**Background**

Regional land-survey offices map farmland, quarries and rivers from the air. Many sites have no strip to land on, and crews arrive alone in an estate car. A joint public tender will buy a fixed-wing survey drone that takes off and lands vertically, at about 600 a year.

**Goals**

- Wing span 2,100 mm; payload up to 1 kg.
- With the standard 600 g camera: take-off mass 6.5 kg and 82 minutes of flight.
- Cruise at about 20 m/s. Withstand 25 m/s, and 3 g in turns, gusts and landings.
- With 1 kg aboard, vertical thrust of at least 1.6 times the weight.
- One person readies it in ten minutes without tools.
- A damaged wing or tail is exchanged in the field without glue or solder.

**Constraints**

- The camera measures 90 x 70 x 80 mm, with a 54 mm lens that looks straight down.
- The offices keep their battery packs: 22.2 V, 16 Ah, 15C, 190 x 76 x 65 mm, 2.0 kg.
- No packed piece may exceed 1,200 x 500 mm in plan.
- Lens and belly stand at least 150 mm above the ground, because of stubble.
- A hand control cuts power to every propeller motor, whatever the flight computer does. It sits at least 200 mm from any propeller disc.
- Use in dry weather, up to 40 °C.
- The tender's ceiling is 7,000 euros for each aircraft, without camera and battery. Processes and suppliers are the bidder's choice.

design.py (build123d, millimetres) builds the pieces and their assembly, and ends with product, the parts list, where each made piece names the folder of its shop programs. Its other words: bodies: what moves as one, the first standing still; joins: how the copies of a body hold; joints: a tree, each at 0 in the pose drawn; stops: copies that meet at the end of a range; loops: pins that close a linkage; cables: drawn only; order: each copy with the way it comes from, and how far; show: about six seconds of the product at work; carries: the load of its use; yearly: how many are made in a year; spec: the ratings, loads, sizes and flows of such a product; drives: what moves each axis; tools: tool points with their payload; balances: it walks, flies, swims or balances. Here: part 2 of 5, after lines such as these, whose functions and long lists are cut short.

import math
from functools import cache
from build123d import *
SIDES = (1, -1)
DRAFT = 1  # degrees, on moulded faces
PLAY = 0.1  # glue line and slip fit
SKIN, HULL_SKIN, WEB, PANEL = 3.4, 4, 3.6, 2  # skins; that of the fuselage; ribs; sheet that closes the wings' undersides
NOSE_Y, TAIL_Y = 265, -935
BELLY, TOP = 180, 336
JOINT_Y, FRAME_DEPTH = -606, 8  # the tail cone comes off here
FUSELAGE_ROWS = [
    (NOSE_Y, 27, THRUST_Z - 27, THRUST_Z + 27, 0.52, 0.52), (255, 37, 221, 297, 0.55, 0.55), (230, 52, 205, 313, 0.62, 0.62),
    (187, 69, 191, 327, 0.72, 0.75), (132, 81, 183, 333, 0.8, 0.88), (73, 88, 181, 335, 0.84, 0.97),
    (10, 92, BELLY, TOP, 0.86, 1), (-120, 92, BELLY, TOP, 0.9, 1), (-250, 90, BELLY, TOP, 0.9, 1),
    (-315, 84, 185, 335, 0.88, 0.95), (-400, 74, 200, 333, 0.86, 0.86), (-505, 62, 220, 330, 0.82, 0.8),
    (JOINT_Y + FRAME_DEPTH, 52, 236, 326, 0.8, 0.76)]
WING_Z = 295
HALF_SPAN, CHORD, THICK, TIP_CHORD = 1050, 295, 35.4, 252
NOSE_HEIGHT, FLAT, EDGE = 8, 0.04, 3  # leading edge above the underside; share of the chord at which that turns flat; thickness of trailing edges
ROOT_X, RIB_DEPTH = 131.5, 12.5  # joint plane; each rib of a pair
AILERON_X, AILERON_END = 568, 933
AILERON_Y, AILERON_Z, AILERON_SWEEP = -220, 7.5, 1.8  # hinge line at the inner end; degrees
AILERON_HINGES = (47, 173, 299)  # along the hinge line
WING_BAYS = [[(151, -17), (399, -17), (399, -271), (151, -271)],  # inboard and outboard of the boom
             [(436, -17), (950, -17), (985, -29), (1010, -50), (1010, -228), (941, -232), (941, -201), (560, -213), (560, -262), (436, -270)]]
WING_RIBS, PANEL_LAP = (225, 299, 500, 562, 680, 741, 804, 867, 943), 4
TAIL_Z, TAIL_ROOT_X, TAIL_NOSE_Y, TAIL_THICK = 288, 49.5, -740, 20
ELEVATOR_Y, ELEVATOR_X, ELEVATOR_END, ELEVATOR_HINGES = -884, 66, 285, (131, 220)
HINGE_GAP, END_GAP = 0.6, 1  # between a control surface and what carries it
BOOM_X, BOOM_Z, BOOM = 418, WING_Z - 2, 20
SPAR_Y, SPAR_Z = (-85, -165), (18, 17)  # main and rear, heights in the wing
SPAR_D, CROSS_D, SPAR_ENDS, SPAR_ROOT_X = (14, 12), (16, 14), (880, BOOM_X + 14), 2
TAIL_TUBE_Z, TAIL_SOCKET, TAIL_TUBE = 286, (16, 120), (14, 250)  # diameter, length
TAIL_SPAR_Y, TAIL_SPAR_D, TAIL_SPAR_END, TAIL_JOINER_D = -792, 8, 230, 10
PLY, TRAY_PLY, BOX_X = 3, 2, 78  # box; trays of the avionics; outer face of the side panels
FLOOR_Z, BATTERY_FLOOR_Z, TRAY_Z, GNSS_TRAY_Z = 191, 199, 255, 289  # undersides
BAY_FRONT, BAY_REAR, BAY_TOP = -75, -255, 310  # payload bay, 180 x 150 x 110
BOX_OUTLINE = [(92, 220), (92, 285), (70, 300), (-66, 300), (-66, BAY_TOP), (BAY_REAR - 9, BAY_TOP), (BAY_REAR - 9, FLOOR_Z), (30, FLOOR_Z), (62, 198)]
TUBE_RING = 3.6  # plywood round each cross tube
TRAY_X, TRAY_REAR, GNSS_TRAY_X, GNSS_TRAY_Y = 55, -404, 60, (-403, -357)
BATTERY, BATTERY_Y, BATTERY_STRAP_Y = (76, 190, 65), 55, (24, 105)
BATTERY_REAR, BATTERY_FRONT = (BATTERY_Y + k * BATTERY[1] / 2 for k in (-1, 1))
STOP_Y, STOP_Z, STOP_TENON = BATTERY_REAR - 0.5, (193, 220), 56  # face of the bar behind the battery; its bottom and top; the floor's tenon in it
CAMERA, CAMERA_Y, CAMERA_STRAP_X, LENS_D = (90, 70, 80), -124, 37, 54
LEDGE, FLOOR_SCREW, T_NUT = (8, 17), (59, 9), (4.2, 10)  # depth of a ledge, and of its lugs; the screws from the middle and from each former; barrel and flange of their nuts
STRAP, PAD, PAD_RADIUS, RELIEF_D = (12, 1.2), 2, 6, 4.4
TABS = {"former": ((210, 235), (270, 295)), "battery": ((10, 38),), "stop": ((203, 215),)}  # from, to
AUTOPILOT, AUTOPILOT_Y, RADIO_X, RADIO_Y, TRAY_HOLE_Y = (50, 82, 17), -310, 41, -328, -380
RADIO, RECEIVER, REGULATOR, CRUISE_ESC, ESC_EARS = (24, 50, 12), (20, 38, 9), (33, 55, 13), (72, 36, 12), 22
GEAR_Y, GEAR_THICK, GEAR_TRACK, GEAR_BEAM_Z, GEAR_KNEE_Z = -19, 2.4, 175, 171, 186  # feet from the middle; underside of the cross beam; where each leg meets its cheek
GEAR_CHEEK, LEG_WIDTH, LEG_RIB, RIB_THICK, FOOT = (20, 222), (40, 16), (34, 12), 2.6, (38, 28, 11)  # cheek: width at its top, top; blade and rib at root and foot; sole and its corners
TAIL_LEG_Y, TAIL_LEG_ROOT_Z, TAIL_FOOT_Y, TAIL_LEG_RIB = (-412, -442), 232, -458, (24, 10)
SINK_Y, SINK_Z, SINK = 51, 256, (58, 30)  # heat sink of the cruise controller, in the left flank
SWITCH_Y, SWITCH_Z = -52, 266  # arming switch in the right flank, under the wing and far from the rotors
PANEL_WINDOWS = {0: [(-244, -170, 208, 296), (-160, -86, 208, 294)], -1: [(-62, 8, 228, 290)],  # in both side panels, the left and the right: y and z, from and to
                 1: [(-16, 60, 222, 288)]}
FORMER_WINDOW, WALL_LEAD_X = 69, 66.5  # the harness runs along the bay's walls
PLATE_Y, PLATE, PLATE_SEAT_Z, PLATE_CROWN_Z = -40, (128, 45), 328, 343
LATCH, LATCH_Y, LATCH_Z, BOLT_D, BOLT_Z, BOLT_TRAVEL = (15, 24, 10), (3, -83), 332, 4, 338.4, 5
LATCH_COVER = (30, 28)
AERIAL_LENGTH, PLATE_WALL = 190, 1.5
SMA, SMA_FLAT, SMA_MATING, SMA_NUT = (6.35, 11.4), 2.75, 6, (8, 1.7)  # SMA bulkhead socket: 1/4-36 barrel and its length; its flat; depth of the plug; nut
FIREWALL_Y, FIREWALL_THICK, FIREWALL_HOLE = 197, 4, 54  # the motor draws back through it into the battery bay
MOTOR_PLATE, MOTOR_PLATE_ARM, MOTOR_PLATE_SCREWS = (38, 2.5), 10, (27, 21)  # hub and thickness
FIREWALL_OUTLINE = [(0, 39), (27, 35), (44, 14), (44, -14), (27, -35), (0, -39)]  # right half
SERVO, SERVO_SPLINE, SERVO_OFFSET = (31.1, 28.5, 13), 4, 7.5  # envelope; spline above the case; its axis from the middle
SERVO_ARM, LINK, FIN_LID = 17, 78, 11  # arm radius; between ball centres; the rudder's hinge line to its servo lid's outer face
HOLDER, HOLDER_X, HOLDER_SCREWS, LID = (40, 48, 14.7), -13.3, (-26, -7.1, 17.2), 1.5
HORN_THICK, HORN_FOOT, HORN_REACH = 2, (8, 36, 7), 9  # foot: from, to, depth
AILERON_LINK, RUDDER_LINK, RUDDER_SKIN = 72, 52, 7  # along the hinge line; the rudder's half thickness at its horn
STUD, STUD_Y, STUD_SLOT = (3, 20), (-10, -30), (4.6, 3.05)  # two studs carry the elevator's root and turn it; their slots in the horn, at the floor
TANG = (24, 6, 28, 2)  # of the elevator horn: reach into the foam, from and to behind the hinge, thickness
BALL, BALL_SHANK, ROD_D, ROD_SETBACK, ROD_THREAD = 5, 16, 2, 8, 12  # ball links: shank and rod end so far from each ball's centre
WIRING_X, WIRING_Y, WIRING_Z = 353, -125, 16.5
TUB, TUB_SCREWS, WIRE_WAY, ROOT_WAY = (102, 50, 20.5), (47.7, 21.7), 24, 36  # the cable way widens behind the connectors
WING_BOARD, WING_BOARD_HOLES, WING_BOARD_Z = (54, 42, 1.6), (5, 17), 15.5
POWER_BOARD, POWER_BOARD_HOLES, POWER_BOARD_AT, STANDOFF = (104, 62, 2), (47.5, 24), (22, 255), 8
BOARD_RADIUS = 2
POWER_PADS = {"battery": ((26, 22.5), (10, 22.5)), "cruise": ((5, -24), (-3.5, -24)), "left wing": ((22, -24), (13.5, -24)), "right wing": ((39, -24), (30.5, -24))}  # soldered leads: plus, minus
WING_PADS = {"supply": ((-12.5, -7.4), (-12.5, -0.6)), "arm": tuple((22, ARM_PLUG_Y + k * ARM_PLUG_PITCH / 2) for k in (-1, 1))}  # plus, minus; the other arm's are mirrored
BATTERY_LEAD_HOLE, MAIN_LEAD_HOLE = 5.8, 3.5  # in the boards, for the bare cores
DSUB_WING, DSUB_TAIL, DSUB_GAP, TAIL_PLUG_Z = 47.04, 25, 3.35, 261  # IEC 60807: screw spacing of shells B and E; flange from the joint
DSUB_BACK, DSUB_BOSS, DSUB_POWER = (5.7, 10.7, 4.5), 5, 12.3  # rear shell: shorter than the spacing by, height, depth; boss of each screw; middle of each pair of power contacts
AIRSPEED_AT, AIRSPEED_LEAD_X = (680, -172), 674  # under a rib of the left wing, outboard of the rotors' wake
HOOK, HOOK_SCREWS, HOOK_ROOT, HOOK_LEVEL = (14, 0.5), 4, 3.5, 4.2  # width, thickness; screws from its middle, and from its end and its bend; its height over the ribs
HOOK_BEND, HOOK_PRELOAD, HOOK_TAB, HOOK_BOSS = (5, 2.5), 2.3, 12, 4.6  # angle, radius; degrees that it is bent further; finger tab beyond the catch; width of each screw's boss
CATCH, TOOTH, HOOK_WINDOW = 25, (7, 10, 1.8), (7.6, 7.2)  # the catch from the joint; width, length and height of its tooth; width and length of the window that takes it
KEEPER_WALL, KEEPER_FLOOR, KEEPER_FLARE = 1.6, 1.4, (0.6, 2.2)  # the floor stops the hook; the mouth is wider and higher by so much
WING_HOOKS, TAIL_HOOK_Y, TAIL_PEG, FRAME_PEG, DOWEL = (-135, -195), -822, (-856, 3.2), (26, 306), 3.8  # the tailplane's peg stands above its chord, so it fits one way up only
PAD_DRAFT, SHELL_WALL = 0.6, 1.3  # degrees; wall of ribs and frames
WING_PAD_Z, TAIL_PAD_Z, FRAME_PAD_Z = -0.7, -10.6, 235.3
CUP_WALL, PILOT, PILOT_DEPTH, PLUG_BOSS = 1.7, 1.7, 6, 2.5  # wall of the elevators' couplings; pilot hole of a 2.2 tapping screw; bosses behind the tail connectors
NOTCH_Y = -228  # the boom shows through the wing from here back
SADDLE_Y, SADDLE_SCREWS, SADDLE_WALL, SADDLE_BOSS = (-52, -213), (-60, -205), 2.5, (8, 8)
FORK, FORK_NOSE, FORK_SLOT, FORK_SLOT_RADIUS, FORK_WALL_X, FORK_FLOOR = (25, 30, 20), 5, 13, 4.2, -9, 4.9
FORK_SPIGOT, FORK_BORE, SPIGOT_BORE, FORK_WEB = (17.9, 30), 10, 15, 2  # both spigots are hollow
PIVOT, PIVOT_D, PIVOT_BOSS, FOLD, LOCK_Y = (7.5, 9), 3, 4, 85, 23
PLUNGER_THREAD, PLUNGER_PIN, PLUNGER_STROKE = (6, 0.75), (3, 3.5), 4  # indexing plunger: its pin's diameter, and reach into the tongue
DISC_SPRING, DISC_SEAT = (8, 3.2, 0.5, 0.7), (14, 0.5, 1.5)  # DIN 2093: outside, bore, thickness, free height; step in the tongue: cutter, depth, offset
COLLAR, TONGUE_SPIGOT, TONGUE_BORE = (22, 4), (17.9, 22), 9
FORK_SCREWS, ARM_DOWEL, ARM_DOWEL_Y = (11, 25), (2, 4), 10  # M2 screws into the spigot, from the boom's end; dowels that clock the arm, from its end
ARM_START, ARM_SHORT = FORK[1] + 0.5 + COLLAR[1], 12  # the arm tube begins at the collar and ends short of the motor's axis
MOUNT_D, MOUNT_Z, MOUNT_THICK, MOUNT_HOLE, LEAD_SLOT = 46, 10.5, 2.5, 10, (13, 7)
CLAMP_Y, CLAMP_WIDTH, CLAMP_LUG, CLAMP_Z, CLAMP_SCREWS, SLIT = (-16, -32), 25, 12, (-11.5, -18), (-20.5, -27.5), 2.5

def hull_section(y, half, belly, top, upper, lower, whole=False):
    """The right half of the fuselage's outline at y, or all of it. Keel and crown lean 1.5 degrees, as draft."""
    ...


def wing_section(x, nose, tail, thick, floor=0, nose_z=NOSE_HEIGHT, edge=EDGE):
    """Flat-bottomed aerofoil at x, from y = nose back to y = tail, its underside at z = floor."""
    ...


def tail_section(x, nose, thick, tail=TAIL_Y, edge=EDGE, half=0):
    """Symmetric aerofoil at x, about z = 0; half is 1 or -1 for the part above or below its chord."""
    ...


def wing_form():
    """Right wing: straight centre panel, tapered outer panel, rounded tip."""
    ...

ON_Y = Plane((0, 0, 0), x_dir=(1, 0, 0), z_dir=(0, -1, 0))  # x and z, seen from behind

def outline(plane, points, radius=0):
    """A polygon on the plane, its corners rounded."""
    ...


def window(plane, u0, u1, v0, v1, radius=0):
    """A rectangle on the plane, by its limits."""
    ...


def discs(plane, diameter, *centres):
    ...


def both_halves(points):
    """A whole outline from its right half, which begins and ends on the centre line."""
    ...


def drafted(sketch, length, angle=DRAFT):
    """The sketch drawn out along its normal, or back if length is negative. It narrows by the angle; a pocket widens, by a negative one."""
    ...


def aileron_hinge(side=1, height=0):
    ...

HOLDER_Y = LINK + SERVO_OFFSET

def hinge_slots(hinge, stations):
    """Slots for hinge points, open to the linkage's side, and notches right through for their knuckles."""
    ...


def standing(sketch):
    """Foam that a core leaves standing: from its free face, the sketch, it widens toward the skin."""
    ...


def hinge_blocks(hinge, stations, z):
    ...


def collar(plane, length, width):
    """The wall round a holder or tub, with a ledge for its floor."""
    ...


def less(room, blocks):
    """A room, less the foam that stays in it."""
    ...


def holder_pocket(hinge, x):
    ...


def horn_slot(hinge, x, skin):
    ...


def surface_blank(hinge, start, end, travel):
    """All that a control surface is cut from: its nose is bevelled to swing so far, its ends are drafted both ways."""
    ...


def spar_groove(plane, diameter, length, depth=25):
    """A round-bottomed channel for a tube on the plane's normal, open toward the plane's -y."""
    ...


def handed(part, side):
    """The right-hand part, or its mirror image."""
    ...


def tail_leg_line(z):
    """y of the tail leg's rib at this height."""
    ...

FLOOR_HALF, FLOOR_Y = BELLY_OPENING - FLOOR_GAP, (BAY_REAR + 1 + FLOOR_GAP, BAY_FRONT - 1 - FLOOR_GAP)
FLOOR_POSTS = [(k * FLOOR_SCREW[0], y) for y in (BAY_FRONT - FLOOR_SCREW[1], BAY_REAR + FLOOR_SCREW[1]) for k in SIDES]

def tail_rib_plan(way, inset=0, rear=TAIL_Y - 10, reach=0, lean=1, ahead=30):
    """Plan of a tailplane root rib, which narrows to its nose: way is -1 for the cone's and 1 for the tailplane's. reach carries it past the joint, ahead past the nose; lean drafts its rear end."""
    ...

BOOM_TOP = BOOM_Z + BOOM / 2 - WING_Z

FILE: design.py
WING_ROOT_X = ROOT_X + RIB_DEPTH


def saddle_profile(plane, grow=0):
    """The boom saddle from the side: a low cheek that rises round each spar."""
    front, rear = SADDLE_Y
    with BuildSketch(plane) as profile:
        Polygon((front + grow, BOOM_TOP), (front + grow - 0.2, -grow), (rear - grow + 0.2, -grow), (rear - grow, BOOM_TOP),
                (rear - grow + 0.2, 13 + grow), (front + grow - 0.2, 13 + grow), align=None)
        for y, z, d in zip(SPAR_Y, SPAR_Z, SPAR_D):
            radius = d / 2 + 2.2 + grow
            foot = radius * math.sin(math.radians(55)), z + radius * math.cos(math.radians(55))
            run = (foot[1] - 12) / math.tan(math.radians(55))
            with BuildLine():
                ThreePointArc((y + foot[0], foot[1]), (y, z + radius), (y - foot[0], foot[1]))
                Polyline((y + foot[0], foot[1]), (y + foot[0] + run, 12), (y - foot[0] - run, 12), (y - foot[0], foot[1]))
            make_face()
    return profile.sketch


def under_pocket(x0, x1, y0, y1, roof, radius=0):
    """A pocket in the right wing's underside."""
    return drafted(window(Plane.XY.offset(roof), x0, x1, y0, y1, radius), -roof - 2, -DRAFT)


def panel_plan(k, grow=0):
    """The sheet over the inner (0) or outer (1) bays laps their edges."""
    with BuildSketch() as plan:
        Polygon(*WING_BAYS[k][::-1], align=None)
        offset(amount=PANEL_LAP + grow, kind=Kind.INTERSECTION)
    return plan.sketch


def wing_bays():
    """The hollows under the upper skin, between ribs, the webs over the spars, and the walls round tub, holder and hinges."""
    face, hinge = Plane.XY.offset(-2), aileron_hinge()
    blocks = [*(standing(window(face, x - WEB / 2, x + WEB / 2, -CHORD, 0)) for x in WING_RIBS),
              *(standing(window(face, 0, end, y - WEB / 2, y + WEB / 2)) for y, end in zip(SPAR_Y, SPAR_ENDS)),
              collar(face.shift_origin((WIRING_X, WIRING_Y, -2)), *TUB[:2]), collar(hinge.level(AILERON_LINK + HOLDER_X, HOLDER_Y, -AILERON_Z - 2), *HOLDER[:2]),
              *hinge_blocks(hinge, AILERON_HINGES, -AILERON_Z - 2)]
    return [less((Pos(0, -0.6, -SKIN) * wing_form()) & drafted(outline(Plane.XY.offset(-1), bay[::-1]), 40), blocks) for bay in WING_BAYS]


@cache
def wing_rooms():
    """All that is sunk into the wing's underside.."""
    half = BOOM / 2 + SADDLE_WALL + 0.4
    hinge = aileron_hinge()
    with BuildPart() as rooms:
        for k, bays in enumerate(wing_bays()):
            add(drafted(Pos(0, 0, PANEL) * panel_plan(k, 0.3), -PANEL - 2, -DRAFT))
            add(bays)
        for y, z, d, end in zip(SPAR_Y, SPAR_Z, SPAR_D, SPAR_ENDS):
            add(spar_groove(Plane.YZ.offset(ROOT_X).shift_origin((ROOT_X, y, z)), d, end - ROOT_X, z + 2))
            add(under_pocket(ROOT_X, end, y - WEB / 2 - 0.5, y + WEB / 2 + 0.5, z + d / 2 + PLAY))  # the web meets the spar with a flat edge
        # boom channel, its notch in the trailing edge, and the saddle's seat
        add(under_pocket(BOOM_X - BOOM / 2 - PLAY, BOOM_X + BOOM / 2 + PLAY, NOTCH_Y - 5, 5, BOOM_TOP + PLAY))
        add(under_pocket(BOOM_X - BOOM / 2 - PLAY, BOOM_X + BOOM / 2 + PLAY, -CHORD - 5, NOTCH_Y, 24))
        seat = Solid.extrude(saddle_profile(Plane.YZ.offset(BOOM_X - 20), 0.2).face(), (40, 0, 0))
        add(seat & under_pocket(BOOM_X - half, BOOM_X + half, -CHORD, 0, 30))
        add(drafted(discs(Plane.XY.offset(19), SADDLE_BOSS[0] + 1, *((BOOM_X, y) for y in SADDLE_SCREWS)), -10, -DRAFT))
        # cable way, wiring bay, and on over the boom to the servo
        add(under_pocket(ROOT_X, BOOM_X + half + 8, WIRING_Y - WIRE_WAY / 2, WIRING_Y + WIRE_WAY / 2, 23))
        add(under_pocket(ROOT_X, WING_ROOT_X + 12, WIRING_Y - ROOT_WAY / 2, WIRING_Y + ROOT_WAY / 2, 23.5))
        add(under_pocket(WIRING_X - TUB[0] / 2 - PLAY, BOOM_X - 5, WIRING_Y - TUB[1] / 2 - PLAY, WIRING_Y + TUB[1] / 2 + PLAY, LID + TUB[2], 2))
        lead = hinge.point(AILERON_LINK - SERVO[0], HOLDER_Y)
        add(under_pocket(BOOM_X, lead.X, lead.Y - 2, lead.Y + 2, 18))
        add(holder_pocket(hinge, AILERON_LINK))
        add(hinge_slots(hinge, AILERON_HINGES))
    return rooms.part


def make_wing(side):
    hinge = aileron_hinge()
    with BuildPart() as wing:
        add(wing_form())
        extrude(outline(ON_Y.offset(-10), [(120, -1), (WING_ROOT_X + 0.06, -1), (WING_ROOT_X, 5), (WING_ROOT_X + 0.35, 40), (120, 40)]), CHORD + 20, mode=Mode.SUBTRACT)
        add(drafted(window(hinge.level(0, 0, -AILERON_Z - 1), -END_GAP, AILERON_END - AILERON_X + END_GAP, -120, HINGE_GAP - 0.2), 25, -DRAFT), mode=Mode.SUBTRACT)
        add(wing_rooms(), mode=Mode.SUBTRACT)
    return handed(wing.part, side)


@cache
def aileron_rooms():
    hinge = aileron_hinge()
    return Part([*hinge_slots(hinge, AILERON_HINGES).solids(), *horn_slot(hinge, AILERON_LINK, AILERON_Z).solids()])


def make_aileron(side):
    with BuildPart() as aileron:
        add(wing_form())
        add(surface_blank(aileron_hinge(), 0, AILERON_END - AILERON_X, 20), mode=Mode.INTERSECT)
        add(aileron_rooms(), mode=Mode.SUBTRACT)
    return handed(aileron.part, side)


def make_inner_panel():
    """Foam sheet that closes the wing's underside inboard of the boom, round the wiring cover."""
    with BuildPart() as panel:
        extrude(panel_plan(0), PANEL)
        extrude(window(Plane.XY, WIRING_X - TUB[0] / 2 - 0.5, BOOM_X, WIRING_Y - TUB[1] / 2 - 0.5, WIRING_Y + TUB[1] / 2 + 0.5), PANEL, mode=Mode.SUBTRACT)
    return panel.part


def make_outer_panel():
    """The same outboard of the boom, round the servo's lid. Its small hole drains it, and on the left lets the airspeed sensor's lead out."""
    length, width, _ = HOLDER
    with BuildPart() as panel:
        extrude(panel_plan(1), PANEL)
        extrude(window(aileron_hinge().level(AILERON_LINK + HOLDER_X, HOLDER_Y, -AILERON_Z), -length / 2 - 0.5, length / 2 + 0.5, -width / 2 - 0.5, width / 2 + 0.5), PANEL, mode=Mode.SUBTRACT)
        extrude(window(Plane.XY, AIRSPEED_LEAD_X - 2, AIRSPEED_LEAD_X + 2, AIRSPEED_AT[1] - 2, AIRSPEED_AT[1] + 2), PANEL, mode=Mode.SUBTRACT)
    return panel.part


# ---------------------------------------------------------------- moulded fittings

# A latch's plane has its origin on the joint, x toward the part that comes off and z outward. Its hook stands on the fixed rib and springs
# outward onto a tooth in the keeper's roof; a finger presses it in, as far as the keeper's floor.
WING_LATCHES = {side: [Plane((side * ROOT_X, y, WING_PAD_Z), x_dir=(side, 0, 0), z_dir=(0, 0, -1)) for y in WING_HOOKS] for side in SIDES}
TAIL_LATCHES = {side: Plane((side * TAIL_ROOT_X, TAIL_HOOK_Y, TAIL_PAD_Z), x_dir=(side, 0, 0), z_dir=(0, 0, -1)) for side in SIDES}
CONE_LATCH = Plane((0, JOINT_Y, FRAME_PAD_Z), x_dir=(0, -1, 0), z_dir=(0, 0, -1))
LATCH_ROOT = -2.2  # bosses and keepers reach so far into the rib's wall


def latch_section(latch, x):
    return Plane(latch.from_local_coords((x, 0, 0)), x_dir=latch.y_dir, z_dir=latch.x_dir)


def latch_loft(latch, *rows):
    """A block along a latch. Rows: x, half width, bottom, top."""
    return Solid.make_loft([window(latch_section(latch, x), -half, half, low, high).face().outer_wire() for x, half, low, high in rows], ruled=True)


def hook_seat(latch, depth):
    """The top of a hook's bosses, at its screws. It slopes toward the joint, and the hook's bend brings the blade level again."""
    angle, radius = math.radians(HOOK_BEND[0]), HOOK_BEND[1] + HOOK[1]
    return Plane(latch.location * Pos(HOOK_ROOT - depth, 0, HOOK_LEVEL + HOOK_ROOT * math.sin(angle) + radius * (1 - math.cos(angle))) * Rot(0, HOOK_BEND[0], 0))


def hook_bosses(latch, depth):
    with BuildPart() as bosses:
        for k in SIDES:
            add(drafted(window(latch_section(latch, -depth), k * HOOK_SCREWS - HOOK_BOSS / 2, k * HOOK_SCREWS + HOOK_BOSS / 2, LATCH_ROOT, HOOK_LEVEL + 2), 2 * HOOK_ROOT, PAD_DRAFT))
        split(bisect_by=hook_seat(latch, depth), keep=Keep.BOTTOM)
    return bosses.part


def hook_pilots(latch, depth):
    with BuildPart() as pilots:
        extrude(discs(hook_seat(latch, depth).offset(1), PILOT, *((0, k * HOOK_SCREWS) for k in SIDES)), -PILOT_DEPTH - 3.5)
    return pilots.part


def keeper_tunnel(latch, depth):
    """It narrows from the rib's back to the catch."""
    half, roof, (wider, higher) = HOOK[0] / 2 + 0.2, HOOK_LEVEL + HOOK[1], KEEPER_FLARE
    return latch_loft(latch, (depth, half + wider, KEEPER_FLOOR - 0.2, roof + higher), (CATCH, half, KEEPER_FLOOR, roof))


def keeper(latch, depth):
    """Two fences lead the hook into a tunnel, under whose roof the tooth hangs."""
    half, roof, (wider, higher), (width, length, high) = HOOK[0] / 2 + 0.2, HOOK_LEVEL + HOOK[1], KEEPER_FLARE, TOOTH
    mouth, top, foot = half + wider + KEEPER_WALL, roof + higher + KEEPER_WALL, roof + higher * length / (CATCH - depth)
    with BuildPart() as part:
        add(latch_loft(latch, (0.03, mouth - 0.2, LATCH_ROOT, 2), (depth, mouth, LATCH_ROOT, top)))
        add(latch_loft(latch, (0, half + wider + 0.2, KEEPER_FLOOR - 0.4, top + 1), (depth, half + wider, KEEPER_FLOOR - 0.2, top + 1)), mode=Mode.SUBTRACT)
        add(latch_loft(latch, (depth, mouth, -0.2, top), (CATCH, mouth - wider, 0, top - higher)))
        add(keeper_tunnel(latch, depth), mode=Mode.SUBTRACT)
        add(latch_loft(latch, (CATCH - length, width / 2 - 0.2, foot + 0.1, foot + 0.6), (CATCH - 1, width / 2 - 0.02, roof - high + 0.02, roof + 0.8), (CATCH, width / 2, roof - high, roof + 0.6)))
    return part.part


def dsub_window(back, spacing, u, v, depth):
    """For a connector's rear shell, through a rib's back."""
    half, high = (spacing - DSUB_BACK[0]) / 2 + 0.2, DSUB_BACK[1] / 2 + 0.2
    return drafted(window(back, u - half, u + half, v - high, v + high, 1), math.copysign(SHELL_WALL + 0.5, depth), -DRAFT)


def make_wing_rib(side, way, drilled=True):
    """A root rib, hollow toward the joint: way is -1 for the fuselage's and 1 for the wing's."""
    def at(depth):
        return ROOT_X + way * depth

    def section(depth, grow, short=0):
        return wing_section(at(depth), grow, -CHORD - grow + short, THICK + 2 * grow, -grow, NOSE_HEIGHT, EDGE + 1.4 + 2 * grow)
    back, floor, rise = Plane.YZ.offset(at(RIB_DEPTH)), Plane.YZ.offset(at(RIB_DEPTH - SHELL_WALL)), -way * RIB_DEPTH
    tubes = list(zip(SPAR_Y, SPAR_Z, CROSS_D if way < 0 else SPAR_D))
    screws = [(WIRING_Y + k * DSUB_WING / 2, WIRING_Z) for k in SIDES]
    with BuildPart() as hollow:
        add(Solid.make_loft([section(RIB_DEPTH - SHELL_WALL, -1.2, 2), section(-0.5, -1, 2)], ruled=True))
        for y, z, d in tubes:
            add(drafted(discs(floor, d + 4, (y, z)), rise), mode=Mode.SUBTRACT)
            add(drafted(window(floor, y - 0.8, y + 0.8, -2, 40), rise, PAD_DRAFT), mode=Mode.SUBTRACT)
        add(drafted(discs(floor, DSUB_BOSS, *screws), -way * (RIB_DEPTH - SHELL_WALL - DSUB_GAP - 1)), mode=Mode.SUBTRACT)
    with BuildPart() as rib:
        add(Solid.make_loft([section(RIB_DEPTH, 0.5), section(0.03, 0.3)], ruled=True))
        for latch in WING_LATCHES[1]:
            add(keeper(latch, RIB_DEPTH) if way > 0 else hook_bosses(latch, RIB_DEPTH))
        add(hollow.part, mode=Mode.SUBTRACT)
        for y, z, d in tubes:
            add(drafted(discs(back, d + 0.04, (y, z)), rise, -0.5), mode=Mode.SUBTRACT)
        extrude(discs(floor, PILOT, *screws), RIB_DEPTH, both=True, mode=Mode.SUBTRACT)
        add(dsub_window(back, DSUB_WING, WIRING_Y, WIRING_Z, rise), mode=Mode.SUBTRACT)
        if way < 0 and drilled:
            add([hook_pilots(latch, RIB_DEPTH) for latch in WING_LATCHES[1]], mode=Mode.SUBTRACT)
    return handed(rib.part, side)


def make_tail_rib(side, way, drilled=True):
    """A tailplane root rib, hollow toward the joint: way is -1 for the cone's and 1 for the tailplane's."""
    def at(depth):
        return TAIL_ROOT_X + way * depth

    def section(depth, grow):
        return tail_section(at(depth), TAIL_NOSE_Y + grow, TAIL_THICK + 2.1 * grow, TAIL_Y - grow, max(EDGE + 2 * grow, 2 + grow))
    rear, rise = ELEVATOR_Y + 7.6, -way * RIB_DEPTH
    back, floor = Plane.YZ.offset(at(RIB_DEPTH)), Plane.YZ.offset(at(RIB_DEPTH - SHELL_WALL))
    tube = TAIL_JOINER_D if way < 0 else TAIL_SPAR_D
    with BuildPart() as hollow:
        add(Solid.make_loft([section(RIB_DEPTH, -1.4), section(-0.5, -1.17)], ruled=True))
        add(tail_rib_plan(way, SHELL_WALL, rear + 1.7, 2, -1), mode=Mode.INTERSECT)
        add(drafted(discs(floor, tube + 4, (TAIL_SPAR_Y, 0)), rise), mode=Mode.SUBTRACT)
        add(drafted(window(floor, TAIL_SPAR_Y - 0.7, TAIL_SPAR_Y + 0.7, -12, 12), rise), mode=Mode.SUBTRACT)
        add(drafted(discs(floor, 7.2 if way < 0 else 4.2, TAIL_PEG), rise), mode=Mode.SUBTRACT)
        add(drafted(window(floor, TAIL_PEG[0] - 0.7, TAIL_PEG[0] + 0.7, -12, 12), rise), mode=Mode.SUBTRACT)  # this web stops the peg of a tailplane that is upside down
    with BuildPart() as rib:
        add(Solid.make_loft([section(RIB_DEPTH + 0.5, 0.5), section(0.03, 0.27)], ruled=True))
        add(tail_rib_plan(way, rear=rear, reach=1), mode=Mode.INTERSECT)
        add(keeper(TAIL_LATCHES[1], RIB_DEPTH) if way > 0 else hook_bosses(TAIL_LATCHES[1], RIB_DEPTH))
        add(hollow.part, mode=Mode.SUBTRACT)
        add(drafted(discs(back, tube + 0.04, (TAIL_SPAR_Y, 0)), rise, -0.5), mode=Mode.SUBTRACT)
        if way > 0:
            add(drafted(discs(Plane.YZ.offset(at(0.03)), DOWEL, TAIL_PEG), -5, 2))
        else:
            add(drafted(discs(floor, DOWEL + 0.1, TAIL_PEG), rise, -0.6), mode=Mode.SUBTRACT)
            if drilled:
                add(hook_pilots(TAIL_LATCHES[1], RIB_DEPTH), mode=Mode.SUBTRACT)
    return handed(rib.part, side)


def make_joint_frame(way, drilled=True):
    """A frame of the tail joint, hollow toward it: way is 1 for the fuselage's and -1 for the cone's."""
    _, half, belly, top, upper, lower = FUSELAGE_ROWS[-1]

    def plane(depth):
        return ON_Y.offset(-JOINT_Y - way * depth)

    def section(depth, grow):
        return hull_section(JOINT_Y + way * depth, half + grow, belly - grow, top + grow, upper, lower, whole=True)
    floor, rise = plane(FRAME_DEPTH - SHELL_WALL), way * FRAME_DEPTH
    tube = TAIL_SOCKET[0] if way > 0 else TAIL_TUBE[0]
    screws = [(k * DSUB_TAIL / 2, TAIL_PLUG_Z) for k in SIDES]
    dowels = [(k * FRAME_PEG[0], FRAME_PEG[1]) for k in SIDES]
    with BuildPart() as hollow:
        add(Solid.make_loft([section(FRAME_DEPTH - SHELL_WALL, -1), section(-0.5, -0.85)], ruled=True))
        add(drafted(discs(floor, tube + 4, (0, TAIL_TUBE_Z)), rise), mode=Mode.SUBTRACT)
        add(drafted(window(floor, -60, 60, TAIL_TUBE_Z + 5, TAIL_TUBE_Z + 6.3), rise, PAD_DRAFT), mode=Mode.SUBTRACT)
        add(drafted(window(floor, -0.65, 0.65, TAIL_TUBE_Z, TOP), rise, PAD_DRAFT), mode=Mode.SUBTRACT)
        add(drafted(discs(floor, 7.2 if way > 0 else 4.2, *dowels), rise), mode=Mode.SUBTRACT)
        add(drafted(discs(floor, DSUB_BOSS, *screws), way * (FRAME_DEPTH - SHELL_WALL - DSUB_GAP - 1)), mode=Mode.SUBTRACT)
    with BuildPart() as frame:
        add(Solid.make_loft([section(FRAME_DEPTH, 0.5), section(0.03, 0.35)], ruled=True))
        add(keeper(CONE_LATCH, FRAME_DEPTH) if way < 0 else hook_bosses(CONE_LATCH, FRAME_DEPTH))
        add(drafted(discs(plane(FRAME_DEPTH), DSUB_BOSS, *screws), -way * PLUG_BOSS))
        add(hollow.part, mode=Mode.SUBTRACT)
        add(drafted(discs(plane(FRAME_DEPTH), tube + 0.04, (0, TAIL_TUBE_Z)), rise, -0.5), mode=Mode.SUBTRACT)
        extrude(discs(floor, PILOT, *screws), FRAME_DEPTH, both=True, mode=Mode.SUBTRACT)
        add(dsub_window(plane(FRAME_DEPTH), DSUB_TAIL, 0, TAIL_PLUG_Z, rise), mode=Mode.SUBTRACT)
        if way < 0:
            add(drafted(discs(plane(0.03), DOWEL, *dowels), -5, 2))
        else:
            add(drafted(discs(floor, DOWEL + 0.2, *dowels), rise, -0.6), mode=Mode.SUBTRACT)
            if drilled:
                add(hook_pilots(CONE_LATCH, FRAME_DEPTH), mode=Mode.SUBTRACT)
    return frame.part


def crown(drop):
    """The arch of the top plate, or of its inside."""
    half, top = PLATE[0] / 2 + 2, PLATE_CROWN_Z - PLATE_SEAT_Z - drop
    with BuildPart() as arch:
        with BuildSketch(ON_Y):
            with BuildLine():
                ThreePointArc((-half, top - 6), (0, top), (half, top - 6))
                Polyline((half, top - 6), (half, -2), (-half, -2), (-half, top - 6))
            make_face()
        extrude(amount=PLATE[1], both=True)
    return arch.part


def top_plate_room():
    """Its hollow, the keepers of both hatch bolts, and the D-shaped hole of the aerial's socket."""
    length, width = PLATE
    with BuildPart() as room:
        add(drafted(window(Plane.XY.offset(-1), PLATE_WALL - length / 2, length / 2 - PLATE_WALL, PLATE_WALL - width / 2, width / 2 - PLATE_WALL, 1.5), 20))
        add(crown(PLATE_WALL), mode=Mode.INTERSECT)
        add(drafted(discs(Plane.XY.offset(14), 12, (0, 0)), -1.6), mode=Mode.SUBTRACT)
        for k in SIDES:
            add(drafted(window(Plane.XY.offset(BOLT_Z + BOLT_D / 2 + 0.4 - PLATE_SEAT_Z), -2.8, 2.8, *sorted((k * (width / 2 - 6), k * (width / 2 + 0.5)))), -13.5, -DRAFT))
        with BuildSketch():
            Circle(SMA[0] / 2 + PLAY)
            split(bisect_by=Plane.YZ.offset(SMA_FLAT + PLAY), keep=Keep.BOTTOM)
        extrude(amount=15.6)
    return room.part


def make_top_plate():
    length, width = PLATE
    with BuildPart() as plate:
        add(drafted(window(Plane.XY, -length / 2, length / 2, -width / 2, width / 2, 3), 20))
        add(crown(0), mode=Mode.INTERSECT)
        extrude(discs(Plane.XY.offset(13.5), 12, (0, 0)), 1.8)  # seat of the aerial
        add(top_plate_room(), mode=Mode.SUBTRACT)
    return plate.part


def make_latch_cover():
    """It caps the battery hatch's latch; z = 0 is the latch's top."""
    (width, length), deep = LATCH_COVER, 5.8
    with BuildPart() as cover:
        add(drafted(window(Plane.XY.offset(1.5), -width / 2, width / 2, -length / 2, length / 2, 2.5), -deep - 1.5))
        add(drafted(window(Plane.XY, 1.6 - width / 2, width / 2 - 1.6, 1.6 - length / 2, length / 2 - 1.6, 1), -deep - 1, -DRAFT), mode=Mode.SUBTRACT)
        add(drafted(window(Plane.XY.offset(-1), -2.5, 2.5, -length, -length / 2 + 3), -deep, -DRAFT), mode=Mode.SUBTRACT)  # for the bolt
        with BuildSketch():
            with Locations((0, BOLT_TRAVEL / 2 - 1)):
                SlotCenterToCenter(BOLT_TRAVEL, 4, rotation=90)
        extrude(amount=2, mode=Mode.SUBTRACT)
    return cover.part


MOTOR_PLATE_POSTS = [(j * MOTOR_PLATE_SCREWS[0], k * MOTOR_PLATE_SCREWS[1]) for j in SIDES for k in SIDES]


def make_nose_mount():
    """A ring that both shells trap."""
    with BuildPart() as mount:
        add(drafted(outline(Plane.XY, both_halves(FIREWALL_OUTLINE), 3), FIREWALL_THICK))
        add(drafted(discs(Plane.XY, FIREWALL_HOLE, (0, 0)), FIREWALL_THICK + 1, -DRAFT), mode=Mode.SUBTRACT)
        with Locations(*MOTOR_PLATE_POSTS):
            Hole(2)  # for heat-set inserts
    return mount.part


def tray(length, width, depth, wall=1.4):
    """An open box, its rim on z = 0."""
    with BuildPart() as box:
        add(drafted(window(Plane.XY.offset(depth), -length / 2, length / 2, -width / 2, width / 2, 3), -depth, 0.6))
        add(drafted(window(Plane.XY.offset(depth - LID), wall - length / 2, length / 2 - wall, wall - width / 2, width / 2 - wall, 1.2), -depth, -0.6), mode=Mode.SUBTRACT)
    return box.part

HOLDER_POSTS = [(x - HOLDER_X, k * HOLDER_SCREWS[2]) for x in HOLDER_SCREWS[:2] for k in SIDES]
TUB_POSTS = [(j * TUB_SCREWS[0], k * TUB_SCREWS[1]) for j in SIDES for k in SIDES]
WING_BOARD_POSTS = [(WING_BOARD_HOLES[0], k * WING_BOARD_HOLES[1]) for k in SIDES]


def post_pilots(posts):
    """For a lid's screws."""
    return drafted(discs(Plane.XY.offset(PILOT_DEPTH), PILOT - 0.1, *posts), -PILOT_DEPTH - 1, -0.5)


def post_cores(posts, depth):
    """They hollow the posts from the back, down to the pilot holes."""
    return drafted(discs(Plane.XY.offset(PILOT_DEPTH), 2.6, *posts), depth, -0.5)


def make_servo_holder():
    """Its posts box the servo in and take the lid's screws."""
    length, width, depth = HOLDER
    with BuildPart() as holder:
        add(tray(length, width, depth))
        add(drafted(discs(Plane.XY.offset(depth - LID), 5.4, *HOLDER_POSTS), LID - depth, 0.6))
        add([post_pilots(HOLDER_POSTS), post_cores(HOLDER_POSTS, depth)], mode=Mode.SUBTRACT)
        add(drafted(window(Plane.XY.offset(depth - 4), -length / 2 - 1, -length / 2 + 3, -2.5, 2.5), -depth, -DRAFT), mode=Mode.SUBTRACT)  # for the lead
    return holder.part


def make_servo_lid():
    length, width, _ = HOLDER
    with BuildPart() as lid:
        with BuildSketch():
            RectangleRounded(length, width, 3)
            with Locations(*HOLDER_POSTS):
                Circle(1.2, mode=Mode.SUBTRACT)
            with Locations((-HOLDER_X - 1, 0)):
                SlotOverall(34, 3.4, rotation=90, mode=Mode.SUBTRACT)
        extrude(amount=LID)
    return lid.part


def make_wiring_tub():
    length, width, depth = TUB
    floor = Plane.XY.offset(depth - LID)
    with BuildPart() as tub:
        add(tray(length, width, depth))
        add(drafted(discs(floor, 5.4, *TUB_POSTS), LID - depth, 0.6))
        add([post_pilots(TUB_POSTS), post_cores(TUB_POSTS, depth)], mode=Mode.SUBTRACT)
        add(drafted(discs(floor, 5, *WING_BOARD_POSTS), WING_BOARD_Z + LID - depth))
        extrude(discs(Plane.XY, PILOT, *WING_BOARD_POSTS), depth, mode=Mode.SUBTRACT)
        for first, last in ((7 - length / 2, WING_BOARD_HOLES[0] - 9), (WING_BOARD_HOLES[0] + 9, length / 2 - 7)):
            add(drafted(window(Plane.XY.offset(depth), first, last, 8 - width / 2, width / 2 - 8, 5), -LID - 1, -DRAFT), mode=Mode.SUBTRACT)
        for k in SIDES:
            add(drafted(window(floor.offset(-0.5), *sorted((k * (length / 2 + 1), k * (length / 2 - 3))), -WIRE_WAY / 2 - 2, WIRE_WAY / 2 + 2), -depth, -DRAFT), mode=Mode.SUBTRACT)
    return tub.part


def make_wiring_cover():
    length, width, _ = TUB
    with BuildPart() as cover:
        with BuildSketch():
            RectangleRounded(length, width, 3)
            with Locations(*TUB_POSTS):
                Circle(1.2, mode=Mode.SUBTRACT)
            Circle(2.5, mode=Mode.SUBTRACT)  # drain
        extrude(amount=LID)
    return cover.part


def make_saddle(drilled=True):
    """It hangs on both spars and takes the boom between its cheeks."""
    inner, outer = BOOM / 2 + 0.05, BOOM / 2 + SADDLE_WALL
    web = BOOM_TOP + SADDLE_WALL
    bosses = [(0, y) for y in SADDLE_SCREWS]
    section = [(0, BOOM_TOP), (inner, BOOM_TOP), (inner + 0.12, -1), (outer - 0.12, -1), (outer, BOOM_TOP), (outer - 0.25, 30), (inner + 0.2, 30), (inner, web), (0, web)]
    with BuildPart() as saddle:
        extrude(saddle_profile(Plane.YZ), 15, both=True)
        extrude(outline(ON_Y, both_halves(section)), 250, mode=Mode.INTERSECT)
        add(drafted(discs(Plane.XY.offset(web), SADDLE_BOSS[0], *bosses), SADDLE_BOSS[1] - SADDLE_WALL))
        extrude(discs(Plane.XY.offset(BOOM_TOP + 2), 4, *bosses), 10, mode=Mode.SUBTRACT)  # for heat-set inserts
        extrude(discs(Plane.XY, 3.4, *bosses), 12, mode=Mode.SUBTRACT)
        extrude(window(Plane.XY.offset(BOOM_TOP), -7.5, 7.5, WIRING_Y - 30, WIRING_Y + 30, 4), 4, mode=Mode.SUBTRACT)
        if drilled:
            for y, z, d in zip(SPAR_Y, SPAR_Z, SPAR_D):
                extrude(discs(Plane.YZ, d + 0.25, (y, z)), 15, both=True, mode=Mode.SUBTRACT)
    return saddle.part


def make_horn():
    """A blade that is glued into a control surface: z = 0 is the surface, y = 0 the hinge line."""
    first, last, depth = HORN_FOOT
    with BuildPart() as horn:
        with BuildSketch(Plane.YZ):
            Polygon((-first, depth), (-last, depth), (-last, -0.5), (-1.2, -HORN_REACH - 3.3), (1.6, -HORN_REACH + 3.1), (-first, -0.5), align=None)
            with Locations((0, -HORN_REACH)):
                Circle(3.6)
                Circle(1.05, mode=Mode.SUBTRACT)
            with Locations((-first - 5, 4), (-last + 5, 4)):  # glue keys
                Circle(1.5, mode=Mode.SUBTRACT)
        extrude(amount=HORN_THICK / 2, both=True)
    return horn.part


DRIVER_X, ELEVATOR_HORN_X = (0.3, RIB_DEPTH - 0.2), (0, TAIL_ROOT_X + 0.2 - ELEVATOR_X)  # back and rim of each cup


def teardrop(plane, inset=0):
    """An elevator coupling from the side, about the hinge line."""
    nose, tail, length = 7 - inset, 1.7, ELEVATOR_Y - TAIL_Y - 3.5 - 9 * inset
    lean = math.asin((nose - tail) / length)
    top, end = (-nose * math.sin(lean), nose * math.cos(lean)), (-length - tail * math.sin(lean), tail * math.cos(lean))
    with BuildSketch(plane) as sketch:
        with BuildLine():
            ThreePointArc(top, (nose, 0), (top[0], -top[1]))
            Line((top[0], -top[1]), (end[0], -end[1]))
            ThreePointArc((end[0], -end[1]), (-length - tail, 0), end)
            Line(end, top)
        make_face()
    return sketch.sketch


def coupling_cup(back, rim):
    """A hollow teardrop from x = back to x = rim, with a boss for each drive stud."""
    way = math.copysign(1, rim - back)
    floor = Plane.YZ.offset(back + way * CUP_WALL)
    with BuildPart() as cup:
        add(drafted(teardrop(Plane.YZ.offset(back)), rim - back))
        bosses = [drafted(window(floor, y - 4.2, y + 4, -9, 9), rim - back + way, 0.7) for y in STUD_Y]
        add(less(drafted(teardrop(floor, CUP_WALL), rim - back, -0.7), bosses), mode=Mode.SUBTRACT)
    return cup.part


def spline_teeth(plane):
    """Servo spline, 25 teeth on 5 mm."""
    return outline(plane, [(r * math.cos(k * math.tau / 50), r * math.sin(k * math.tau / 50)) for k, r in enumerate((2.5, 2.25) * 25)])


def make_elevator_driver(drilled=True):
    """It sits on the servo's spline, whose end is x = 0. The studs' holes are cored small, and drilled."""
    floor, studs = Plane.YZ.offset(DRIVER_X[0] + CUP_WALL), [(y, 0) for y in STUD_Y]
    with BuildPart() as driver:
        add(coupling_cup(*DRIVER_X))
        add(drafted(discs(floor, STUD[0] - 0.8, *studs), RIB_DEPTH, -DRAFT), mode=Mode.SUBTRACT)
        if drilled:
            extrude(discs(floor, STUD[0], *studs), RIB_DEPTH, mode=Mode.SUBTRACT)
        extrude(discs(Plane.YZ.offset(DRIVER_X[0]), 8.5, (0, 0)), -3)
        extrude(spline_teeth(Plane.YZ), -4, mode=Mode.SUBTRACT)
        extrude(discs(Plane.YZ, 2.2, (0, 0)), 4, mode=Mode.SUBTRACT)
    return driver.part


def make_elevator_horn():
    """Its slots slide onto the driver's studs; x = 0 is the elevator's root."""
    reach, first, last, thick = TANG
    with BuildPart() as horn:
        add(coupling_cup(*ELEVATOR_HORN_X))
        with BuildSketch(Plane.YZ.offset(-CUP_WALL)) as slots:
            with Locations(*((y, 0) for y in STUD_Y)):
                SlotOverall(*STUD_SLOT)
        add(drafted(slots.sketch, ELEVATOR_HORN_X[1], -0.55), mode=Mode.SUBTRACT)
        add(drafted(window(Plane.YZ, -last, -first, -thick / 2, thick / 2), reach, 0.6))
    return horn.part


def leg_rib(*stations):
    """A rib through both faces of a leg, drafted both ways from the parting face. Stations: x, height, depth."""
    band = outline(Plane.XY, [(x + k * RIB_THICK / 2, high) for k in SIDES for x, high, _ in stations[::k]])
    with BuildPart() as rib:
        for way in SIDES:
            add(drafted(band, way * LEG_RIB[0] * 0.6, 0.6))
        extrude(outline(Plane.YZ, [(high, (GEAR_THICK + k * depth) / 2) for k in SIDES for _, high, depth in stations[::k]]), 600, both=True, mode=Mode.INTERSECT)
    return rib.part


def leg_flange(first, last, top, width, radius=0):
    """A flange, or with round corners a foot's sole, drafted both ways from the parting face."""
    with BuildPart() as flange:
        for way in SIDES:
            add(drafted(window(Plane.XY, first, last, top - GEAR_THICK, top), (GEAR_THICK + way * width) / 2, 0.6))
        if radius:
            fillet(flange.edges().filter_by(Axis.Y).filter_by(lambda edge: abs(edge.center().Z) > radius), radius)
    return flange.part


GEAR_CHEEK_X = BOX_X - PLY - PLAY - RIB_THICK / 2  # middle of each cheek


def make_main_gear():
    """Both front legs, lying flat: y is the height. The side panels stand on its shoulders and the battery floor on its beam."""
    (root, tip), (cheek_width, top), sole = LEG_WIDTH, GEAR_CHEEK, GEAR_THICK / 2
    cheek = GEAR_CHEEK_X
    hip = cheek + (GEAR_TRACK - cheek) * (GEAR_KNEE_Z - GEAR_BEAM_Z) / GEAR_KNEE_Z  # the rib passes the beam's underside here
    points = [(cheek - 20, BATTERY_FLOOR_Z), (cheek, top - 1), (cheek, FLOOR_Z), (BOX_X + 8, FLOOR_Z), (hip + root / 2, GEAR_BEAM_Z),
              (GEAR_TRACK + tip / 2, sole), (GEAR_TRACK - tip / 2, sole), (hip - root / 2 + 6, GEAR_BEAM_Z - 10), (hip - root / 2 - 12, GEAR_BEAM_Z)]
    with BuildPart() as gear:
        add(drafted(outline(Plane.XY, [*points[::-1], *((-x, y) for x, y in points)]), GEAR_THICK))
        for k in SIDES:
            add(leg_rib((k * GEAR_TRACK, sole, LEG_RIB[1]), (k * cheek, GEAR_KNEE_Z, LEG_RIB[0]), (k * cheek, top, cheek_width)))
            add(leg_flange(k * GEAR_TRACK - FOOT[1] / 2, k * GEAR_TRACK + FOOT[1] / 2, GEAR_THICK, FOOT[0], FOOT[2]))
    return gear.part


def make_tail_leg():
    """Lying flat: x is the aircraft's y, y the height. Its rib runs from the sole right up to the flange.."""
    (front, rear), top, sole, (root, tip) = TAIL_LEG_Y, TAIL_LEG_ROOT_Z - 1, GEAR_THICK / 2, TAIL_LEG_RIB
    with BuildPart() as leg:
        add(drafted(outline(Plane.XY, [(front, top), (rear, top), (rear, FLOOR_Z), (TAIL_FOOT_Y - tip / 2, sole), (TAIL_FOOT_Y + tip / 2, sole), (front, FLOOR_Z)]), GEAR_THICK))
        add(leg_flange(rear - 1, front, TAIL_LEG_ROOT_Z, root))
        add(leg_rib(*((tail_leg_line(z), z, depth) for z, depth in ((sole, tip), (FLOOR_Z, root - 0.4), (top, root - 0.4)))))
        add(leg_flange(TAIL_FOOT_Y - FOOT[1] / 2, TAIL_FOOT_Y + FOOT[1] / 2, GEAR_THICK, FOOT[1], FOOT[2]))
    return leg.part


# ---------------------------------------------------------------- flat pieces of the inner box, drawn as they lie on the cutter

POWER_BOARD_POSTS = [(POWER_BOARD_AT[0] + j * POWER_BOARD_HOLES[0], POWER_BOARD_AT[1] + k * POWER_BOARD_HOLES[1]) for j in SIDES for k in SIDES]
INNER_X, CAMERA_Z, DECK_Z = BOX_X - PLY, FLOOR_Z + PLY, TRAY_Z + TRAY_PLY


def cut_out(u0, u1, v0, v1, radius=0, mode=Mode.SUBTRACT):
    """A rectangle taken from, or added to, the sketch that is being drawn."""
    with Locations(((u0 + u1) / 2, (v0 + v1) / 2)):
        if radius:
            RectangleRounded(abs(u1 - u0), abs(v1 - v0), radius, mode=mode)
        else:
            Rectangle(abs(u1 - u0), abs(v1 - v0), mode=mode)


def make_side_panel(side):
    """x is the aircraft's y, y its height. The right one carries power board and switch, the left the cruise controller."""
    with BuildPart() as panel:
        with BuildSketch() as sketch:
            Polygon(*BOX_OUTLINE, align=None)
            fillet(sketch.vertices(), 3)
            offset(amount=-PLAY)
            for y, z, d in zip(SPAR_Y, SPAR_Z, CROSS_D):
                with Locations((y, WING_Z + z)):
                    Circle(d / 2 + TUBE_RING)
                    Circle(d / 2 + PLAY, mode=Mode.SUBTRACT)
            cut_out(WIRING_Y - ROOT_WAY / 2, WIRING_Y + ROOT_WAY / 2, WING_Z + WIRING_Z - 8, TOP)
            for low, high in TABS["former"]:
                for y in (BAY_FRONT, BAY_REAR - PLY):
                    cut_out(y - PLAY, y + PLY + PLAY, low - PLAY, high + PLAY)
            for first, last in TABS["battery"]:
                cut_out(first - PLAY, last + PLAY, BATTERY_FLOOR_Z - PLAY, BATTERY_FLOOR_Z + PLY + PLAY)
            for low, high in TABS["stop"]:
                cut_out(STOP_Y - PLY - PLAY, STOP_Y + PLAY, low - PLAY, high + PLAY)
            for y in (BAY_FRONT - LEDGE[0], BAY_REAR):
                cut_out(y - PLAY, y + LEDGE[0] + PLAY, CAMERA_Z - PLAY, CAMERA_Z + PLY + PLAY)
            for limits in PANEL_WINDOWS[0] + PANEL_WINDOWS[side]:
                cut_out(*limits, 10)
            if side > 0:
                with Locations(*POWER_BOARD_POSTS):
                    Circle(1.6, mode=Mode.SUBTRACT)
                with Locations((SWITCH_Y, SWITCH_Z)):
                    Circle(3.6, mode=Mode.SUBTRACT)
            else:
                cut_out(SINK_Y - SINK[0] / 2 - 0.3, SINK_Y + SINK[0] / 2 + 0.3, SINK_Z - SINK[1] / 2 - 0.3, SINK_Z + SINK[1] / 2 + 0.3)
                with Locations((SINK_Y, SINK_Z + ESC_EARS), (SINK_Y, SINK_Z - ESC_EARS)):
                    Circle(1.6, mode=Mode.SUBTRACT)
        extrude(amount=PLY)
    return panel.part


def make_former(rear):
    """x across, y the height."""
    with BuildPart() as former:
        with BuildSketch():
            cut_out(-INNER_X, INNER_X, FLOOR_Z, BAY_TOP - 2 * PLAY, mode=Mode.ADD)
            for low, high in TABS["former"]:
                cut_out(-BOX_X, BOX_X, low, high, mode=Mode.ADD)
            if rear:
                cut_out(-FORMER_WINDOW, FORMER_WINDOW, DECK_Z + 4, BAY_TOP - 8, 5)
                cut_out(-FORMER_WINDOW, FORMER_WINDOW, FLOOR_Z + 13, TRAY_Z - 4, 5)
                cut_out(-20 - PLAY, 20 + PLAY, TRAY_Z - PLAY, DECK_Z + PLAY)
            else:
                cut_out(-FORMER_WINDOW, FORMER_WINDOW, FLOOR_Z + 13, BAY_TOP - 8, 5)
        extrude(amount=PLY)
    return former.part


def make_payload_floor():
    """It carries the camera, and is screwed up against the two ledges from below."""
    with BuildPart() as floor:
        with BuildSketch():
            cut_out(-FLOOR_HALF, FLOOR_HALF, *FLOOR_Y, 2, Mode.ADD)
            with Locations(*FLOOR_POSTS):
                Circle(1.7, mode=Mode.SUBTRACT)
            with Locations((0, CAMERA_Y)):
                Circle(LENS_D / 2 + 2, mode=Mode.SUBTRACT)
                with GridLocations(2 * CAMERA_STRAP_X, CAMERA[1] + 3, 2, 2):
                    Rectangle(STRAP[0] + 2, 3, mode=Mode.SUBTRACT)
            cut_out(-52, 52, FLOOR_Y[0] + 14, CAMERA_Y - 48, 12)
        extrude(amount=PLY)
    return floor.part


def make_floor_ledge():
    """It lies along a former, at y = 0, and is tenoned into both side panels. Its lugs take the T-nuts."""
    nuts = [(k * FLOOR_SCREW[0], FLOOR_SCREW[1]) for k in SIDES]
    with BuildPart() as ledge:
        with BuildSketch():
            cut_out(-BOX_X, BOX_X, 0, LEDGE[0], mode=Mode.ADD)
            with Locations(*nuts):
                Circle(LEDGE[1] - FLOOR_SCREW[1])
                Circle(T_NUT[0] / 2, mode=Mode.SUBTRACT)
        extrude(amount=PLY)
    return ledge.part


def make_battery_stop():
    """The bar behind the battery: x across, y the height. It takes the floor's tenon, and is tenoned into both side panels."""
    (bottom, top), (low, high) = STOP_Z, TABS["stop"][0]
    with BuildPart() as stop:
        with BuildSketch():
            half = [(BATTERY[0] / 2, bottom), (INNER_X, low - 2), (INNER_X, low), (BOX_X, low), (BOX_X, high), (INNER_X, high), (INNER_X, high + 2), (BATTERY[0] / 2, top)]
            Polygon(*half, *((-x, y) for x, y in half[::-1]), align=None)
            cut_out(-STOP_TENON / 2 - PLAY, STOP_TENON / 2 + PLAY, BATTERY_FLOOR_Z - PLAY, BATTERY_FLOOR_Z + PLY + PLAY)
        extrude(amount=PLY)
    return stop.part


BATTERY_ARM_Y = GEAR_Y + LEG_RIB[0] / 2 + 4, 50  # edges of the battery floor's cross arm
BATTERY_FLOOR_OUTLINE = [(0, BATTERY_FRONT), (BATTERY[0] / 2 - PLAY, BATTERY_FRONT), (BATTERY[0] / 2 - PLAY, BATTERY_ARM_Y[1]), (INNER_X, BATTERY_ARM_Y[1]),
                         *(point for first, last in TABS["battery"] for point in ((INNER_X, last), (BOX_X, last), (BOX_X, first), (INNER_X, first))),
                         (INNER_X, BATTERY_ARM_Y[0]), (BATTERY[0] / 2, BATTERY_ARM_Y[0]), (BATTERY[0] / 2, STOP_Y), (STOP_TENON / 2, STOP_Y), (STOP_TENON / 2, STOP_Y - PLY), (0, STOP_Y - PLY)]
BATTERY_FLOOR_RELIEFS = [(k * x, y) for k in SIDES for x, y in (*((INNER_X, y) for tab in TABS["battery"] for y in tab), (STOP_TENON / 2, STOP_Y))]


def battery_floor_plan():
    with BuildSketch() as plan:
        Polygon(*[point for point in both_halves(BATTERY_FLOOR_OUTLINE) if point[0]], align=None)
        fillet(plan.vertices().filter_by(lambda v: abs(v.X) < INNER_X - 1 and v.Y > STOP_Y + 1), 4)
    return plan.sketch


def make_battery_floor():
    """Routed: the inside corners of its tabs are drilled out. The rear strap goes through slots, the front one round its edges."""
    with BuildPart() as floor:
        with BuildSketch():
            add(battery_floor_plan())
            with Locations(*BATTERY_FLOOR_RELIEFS):
                Circle(RELIEF_D / 2, mode=Mode.SUBTRACT)
            with Locations(*[(k * (BATTERY[0] / 2 + 2.4), BATTERY_STRAP_Y[0]) for k in SIDES]):
                SlotOverall(STRAP[0] + 6, 5, rotation=90, mode=Mode.SUBTRACT)
            for first, last in ((-10, 42), (56, 134)):
                cut_out(-27, 27, first, last, 8)
        extrude(amount=PLY)
    return floor.part


def make_avionics_tray():
    with BuildPart() as tray_:
        with BuildSketch():
            cut_out(-TRAY_X, TRAY_X, TRAY_REAR, BAY_REAR - PLY, mode=Mode.ADD)
            cut_out(-20, 20, BAY_REAR - PLY - 1, BAY_REAR, mode=Mode.ADD)
            cut_out(-44, 44, TRAY_HOLE_Y - 16, TRAY_HOLE_Y + 16, 6)
            for k in SIDES:
                cut_out(k * 29, k * 47, BAY_REAR - 42, BAY_REAR - 12, 6)
        extrude(amount=TRAY_PLY)
    return tray_.part


def make_gnss_tray():
    with BuildPart() as tray_:
        with BuildSketch():
            RectangleRounded(2 * GNSS_TRAY_X, GNSS_TRAY_Y[1] - GNSS_TRAY_Y[0], 2)
            with GridLocations(78, 0, 2, 1):
                SlotOverall(32, 16, rotation=90, mode=Mode.SUBTRACT)
        extrude(amount=TRAY_PLY)
    return tray_.part


def make_battery_pad():
    with BuildPart() as pad:
        with BuildSketch():
            RectangleRounded(BATTERY[0] - 4, BATTERY[1] - 10, PAD_RADIUS)
        extrude(amount=PAD)
    return pad.part


def make_board(size, *holes):
    """holes: a diameter and its centres, for screws and soldered leads."""
    with BuildPart() as board:
        with BuildSketch():
            RectangleRounded(*size[:2], BOARD_RADIUS)
            for diameter, centres in holes:
                with Locations(*centres):
                    Circle(diameter / 2, mode=Mode.SUBTRACT)
        extrude(amount=size[2])
    return board.part


def make_power_board():
    screws = [(j * POWER_BOARD_HOLES[0], k * POWER_BOARD_HOLES[1]) for j in SIDES for k in SIDES]
    return make_board(POWER_BOARD, (3.2, screws), *((BATTERY_LEAD_HOLE if name == "battery" else MAIN_LEAD_HOLE, pads) for name, pads in POWER_PADS.items()))


def make_wing_board():
    return make_board(WING_BOARD, (2.2, WING_BOARD_POSTS), (MAIN_LEAD_HOLE, WING_PADS["supply"]))


# ---------------------------------------------------------------- metal pieces

def hook_root():
    """The end of a latch hook that is screwed down; x = 0 is its screws' line."""
    with BuildSketch() as root:
        Rectangle(2 * HOOK_ROOT, HOOK[0])
        fillet(root.vertices().group_by(Axis.X)[0], 1)
        with Locations((0, HOOK_SCREWS), (0, -HOOK_SCREWS)):
            Circle(1.2, mode=Mode.SUBTRACT)
    return root.sketch


def hook_blade(depth):
    """The rest of a hook on a rib so deep, with the window for the tooth and the finger tab; x = 0 is the end of its bend."""
    angle, (width, length) = math.radians(HOOK_BEND[0]), HOOK_WINDOW
    reach = CATCH + depth - HOOK_ROOT * (1 + math.cos(angle)) - (HOOK_BEND[1] + HOOK[1]) * math.sin(angle) + 0.15
    with BuildSketch() as blade_:
        cut_out(0, reach + HOOK_TAB, -HOOK[0] / 2, HOOK[0] / 2, mode=Mode.ADD)
        fillet(blade_.vertices().group_by(Axis.X)[-1], 3)
        cut_out(reach - length, reach, -width / 2, width / 2)
    return blade_.sketch


def make_hook(depth):
    """Spring strip whose root lies on z = 0. It is bent further than it sits, and so presses on its keeper's roof; 6 N on the tab free it."""
    (angle, radius), thick = HOOK_BEND, HOOK[1]
    bend = Axis((HOOK_ROOT, 0, thick + radius), (0, -1, 0))
    with BuildPart() as hook:
        extrude(hook_root(), thick)
        revolve(hook.faces().sort_by(Axis.X)[-1], bend, angle)
        extrude((Pos(HOOK_ROOT, 0) * hook_blade(depth)).rotate(bend, angle), thick)
    return hook.part


def make_push_rod():
    with BuildPart() as rod:
        Cylinder(ROD_D / 2, LINK - 2 * ROD_SETBACK, align=(Align.CENTER, Align.CENTER, Align.MIN))
    return rod.part


def fork_plan():
    width, length, _ = FORK
    with BuildSketch() as plan:
        cut_out(-width / 2, width / 2, 0, length, mode=Mode.ADD)
        fillet(plan.vertices().sort_by_distance((width, length))[0], FORK_NOSE)
    return plan.sketch


def make_fork():
    """Fixed half of a boom fold, from flat bar: y points out along the arm, x outboard. Inside."""
    size, length = FORK_SPIGOT
    with BuildPart() as fork:
        extrude(fork_plan(), FORK[2] / 2, both=True)
        extrude(window(ON_Y, -size / 2, size / 2, -size / 2, size / 2, 1), length)
        chamfer(fork.faces().sort_by(Axis.Y)[0].edges(), 0.5)
        extrude(window(ON_Y.offset(-FORK_FLOOR), FORK_WALL_X, 25, -FORK_SLOT / 2, FORK_SLOT / 2, FORK_SLOT_RADIUS), -FORK[1], mode=Mode.SUBTRACT)
        extrude(discs(ON_Y.offset(-10), FORK_BORE, (0, 0)), length + 10, mode=Mode.SUBTRACT)
        extrude(discs(ON_Y.offset(FORK_WEB), SPIGOT_BORE, (0, 0)), length, mode=Mode.SUBTRACT)
        extrude(discs(Plane.XY, PIVOT_D - 0.02, PIVOT), 15, both=True, mode=Mode.SUBTRACT)
        extrude(discs(Plane.YZ, PLUNGER_THREAD[0], (LOCK_Y, 0)), -15, mode=Mode.SUBTRACT)  # M6 x 0.75
        extrude(discs(Plane.XY, 2, *((0, -y) for y in FORK_SCREWS)), size, both=True, mode=Mode.SUBTRACT)  # M2
    return fork.part


TONGUE_END, TONGUE_THICK = FORK[1] + 0.5, FORK_SLOT - 0.08


def tongue_plan():
    """Its outboard flank leans so that it meets the fork's floor at the end of the fold."""
    (x, y), lean = PIVOT, math.radians(90 - FOLD)
    flank = (x + PIVOT_BOSS * math.cos(lean), y - PIVOT_BOSS * math.sin(lean))
    heel = math.radians(14)
    back = (x - PIVOT_BOSS * math.sin(heel), y - PIVOT_BOSS * math.cos(heel))
    with BuildSketch() as plan:
        with BuildLine():
            RadiusArc(back, flank, -PIVOT_BOSS)
            Polyline(flank, (flank[0] + (TONGUE_END - flank[1]) * math.tan(lean), TONGUE_END), (FORK_WALL_X, TONGUE_END),
                     (FORK_WALL_X, back[1] + (back[0] - FORK_WALL_X) * math.tan(heel)), back)
        make_face()
    return plan.sketch


def tongue_section(plane):
    return window(plane, FORK_WALL_X, 22, -TONGUE_THICK / 2, TONGUE_THICK / 2, 4.5)


DISC_SEAT_AT, DISC_SEAT_Z = (PIVOT[0] + DISC_SEAT[2], PIVOT[1] - DISC_SEAT[2]), TONGUE_THICK / 2 - DISC_SEAT[1]


def make_tongue():
    """Moving half of a boom fold, in the fork's frame. Inside."""
    size, length = TONGUE_SPIGOT
    with BuildPart() as tongue:
        extrude(tongue_plan(), 10, both=True)
        extrude(tongue_section(ON_Y), -TONGUE_END, mode=Mode.INTERSECT)
        extrude(discs(ON_Y.offset(-TONGUE_END), COLLAR[0], (0, 0)), -COLLAR[1])
        extrude(discs(ON_Y.offset(-ARM_START), size, (0, 0)), -length)
        chamfer(tongue.faces().sort_by(Axis.Y)[-1].edges(), 0.5)
        extrude(discs(ON_Y, TONGUE_BORE, (0, 0)), -ARM_START - length, mode=Mode.SUBTRACT)
        extrude(discs(ON_Y.offset(-ARM_START), SPIGOT_BORE, (0, 0)), -length, mode=Mode.SUBTRACT)
        extrude(discs(Plane.XY, PIVOT_D + 0.03, PIVOT), 10, both=True, mode=Mode.SUBTRACT)
        extrude(discs(Plane.XY.offset(DISC_SEAT_Z), DISC_SEAT[0], DISC_SEAT_AT), 2, mode=Mode.SUBTRACT)
        extrude(discs(Plane.YZ, PLUNGER_PIN[0] + 0.03, (LOCK_Y, 0)), -10, mode=Mode.SUBTRACT)
        extrude(discs(Plane.YZ, ARM_DOWEL[0] - 0.02, (ARM_START + ARM_DOWEL_Y, 0)), size, both=True, mode=Mode.SUBTRACT)
    return tongue.part


def mount_plan():
    with BuildSketch() as plan:
        Circle(MOUNT_D / 2)
        cut_out(-CLAMP_WIDTH / 2, CLAMP_WIDTH / 2, CLAMP_Y[1], 0, mode=Mode.ADD)
        fillet(plan.vertices().filter_by(lambda v: CLAMP_Y[1] + 1 < v.Y < -10), 8)
    return plan.sketch
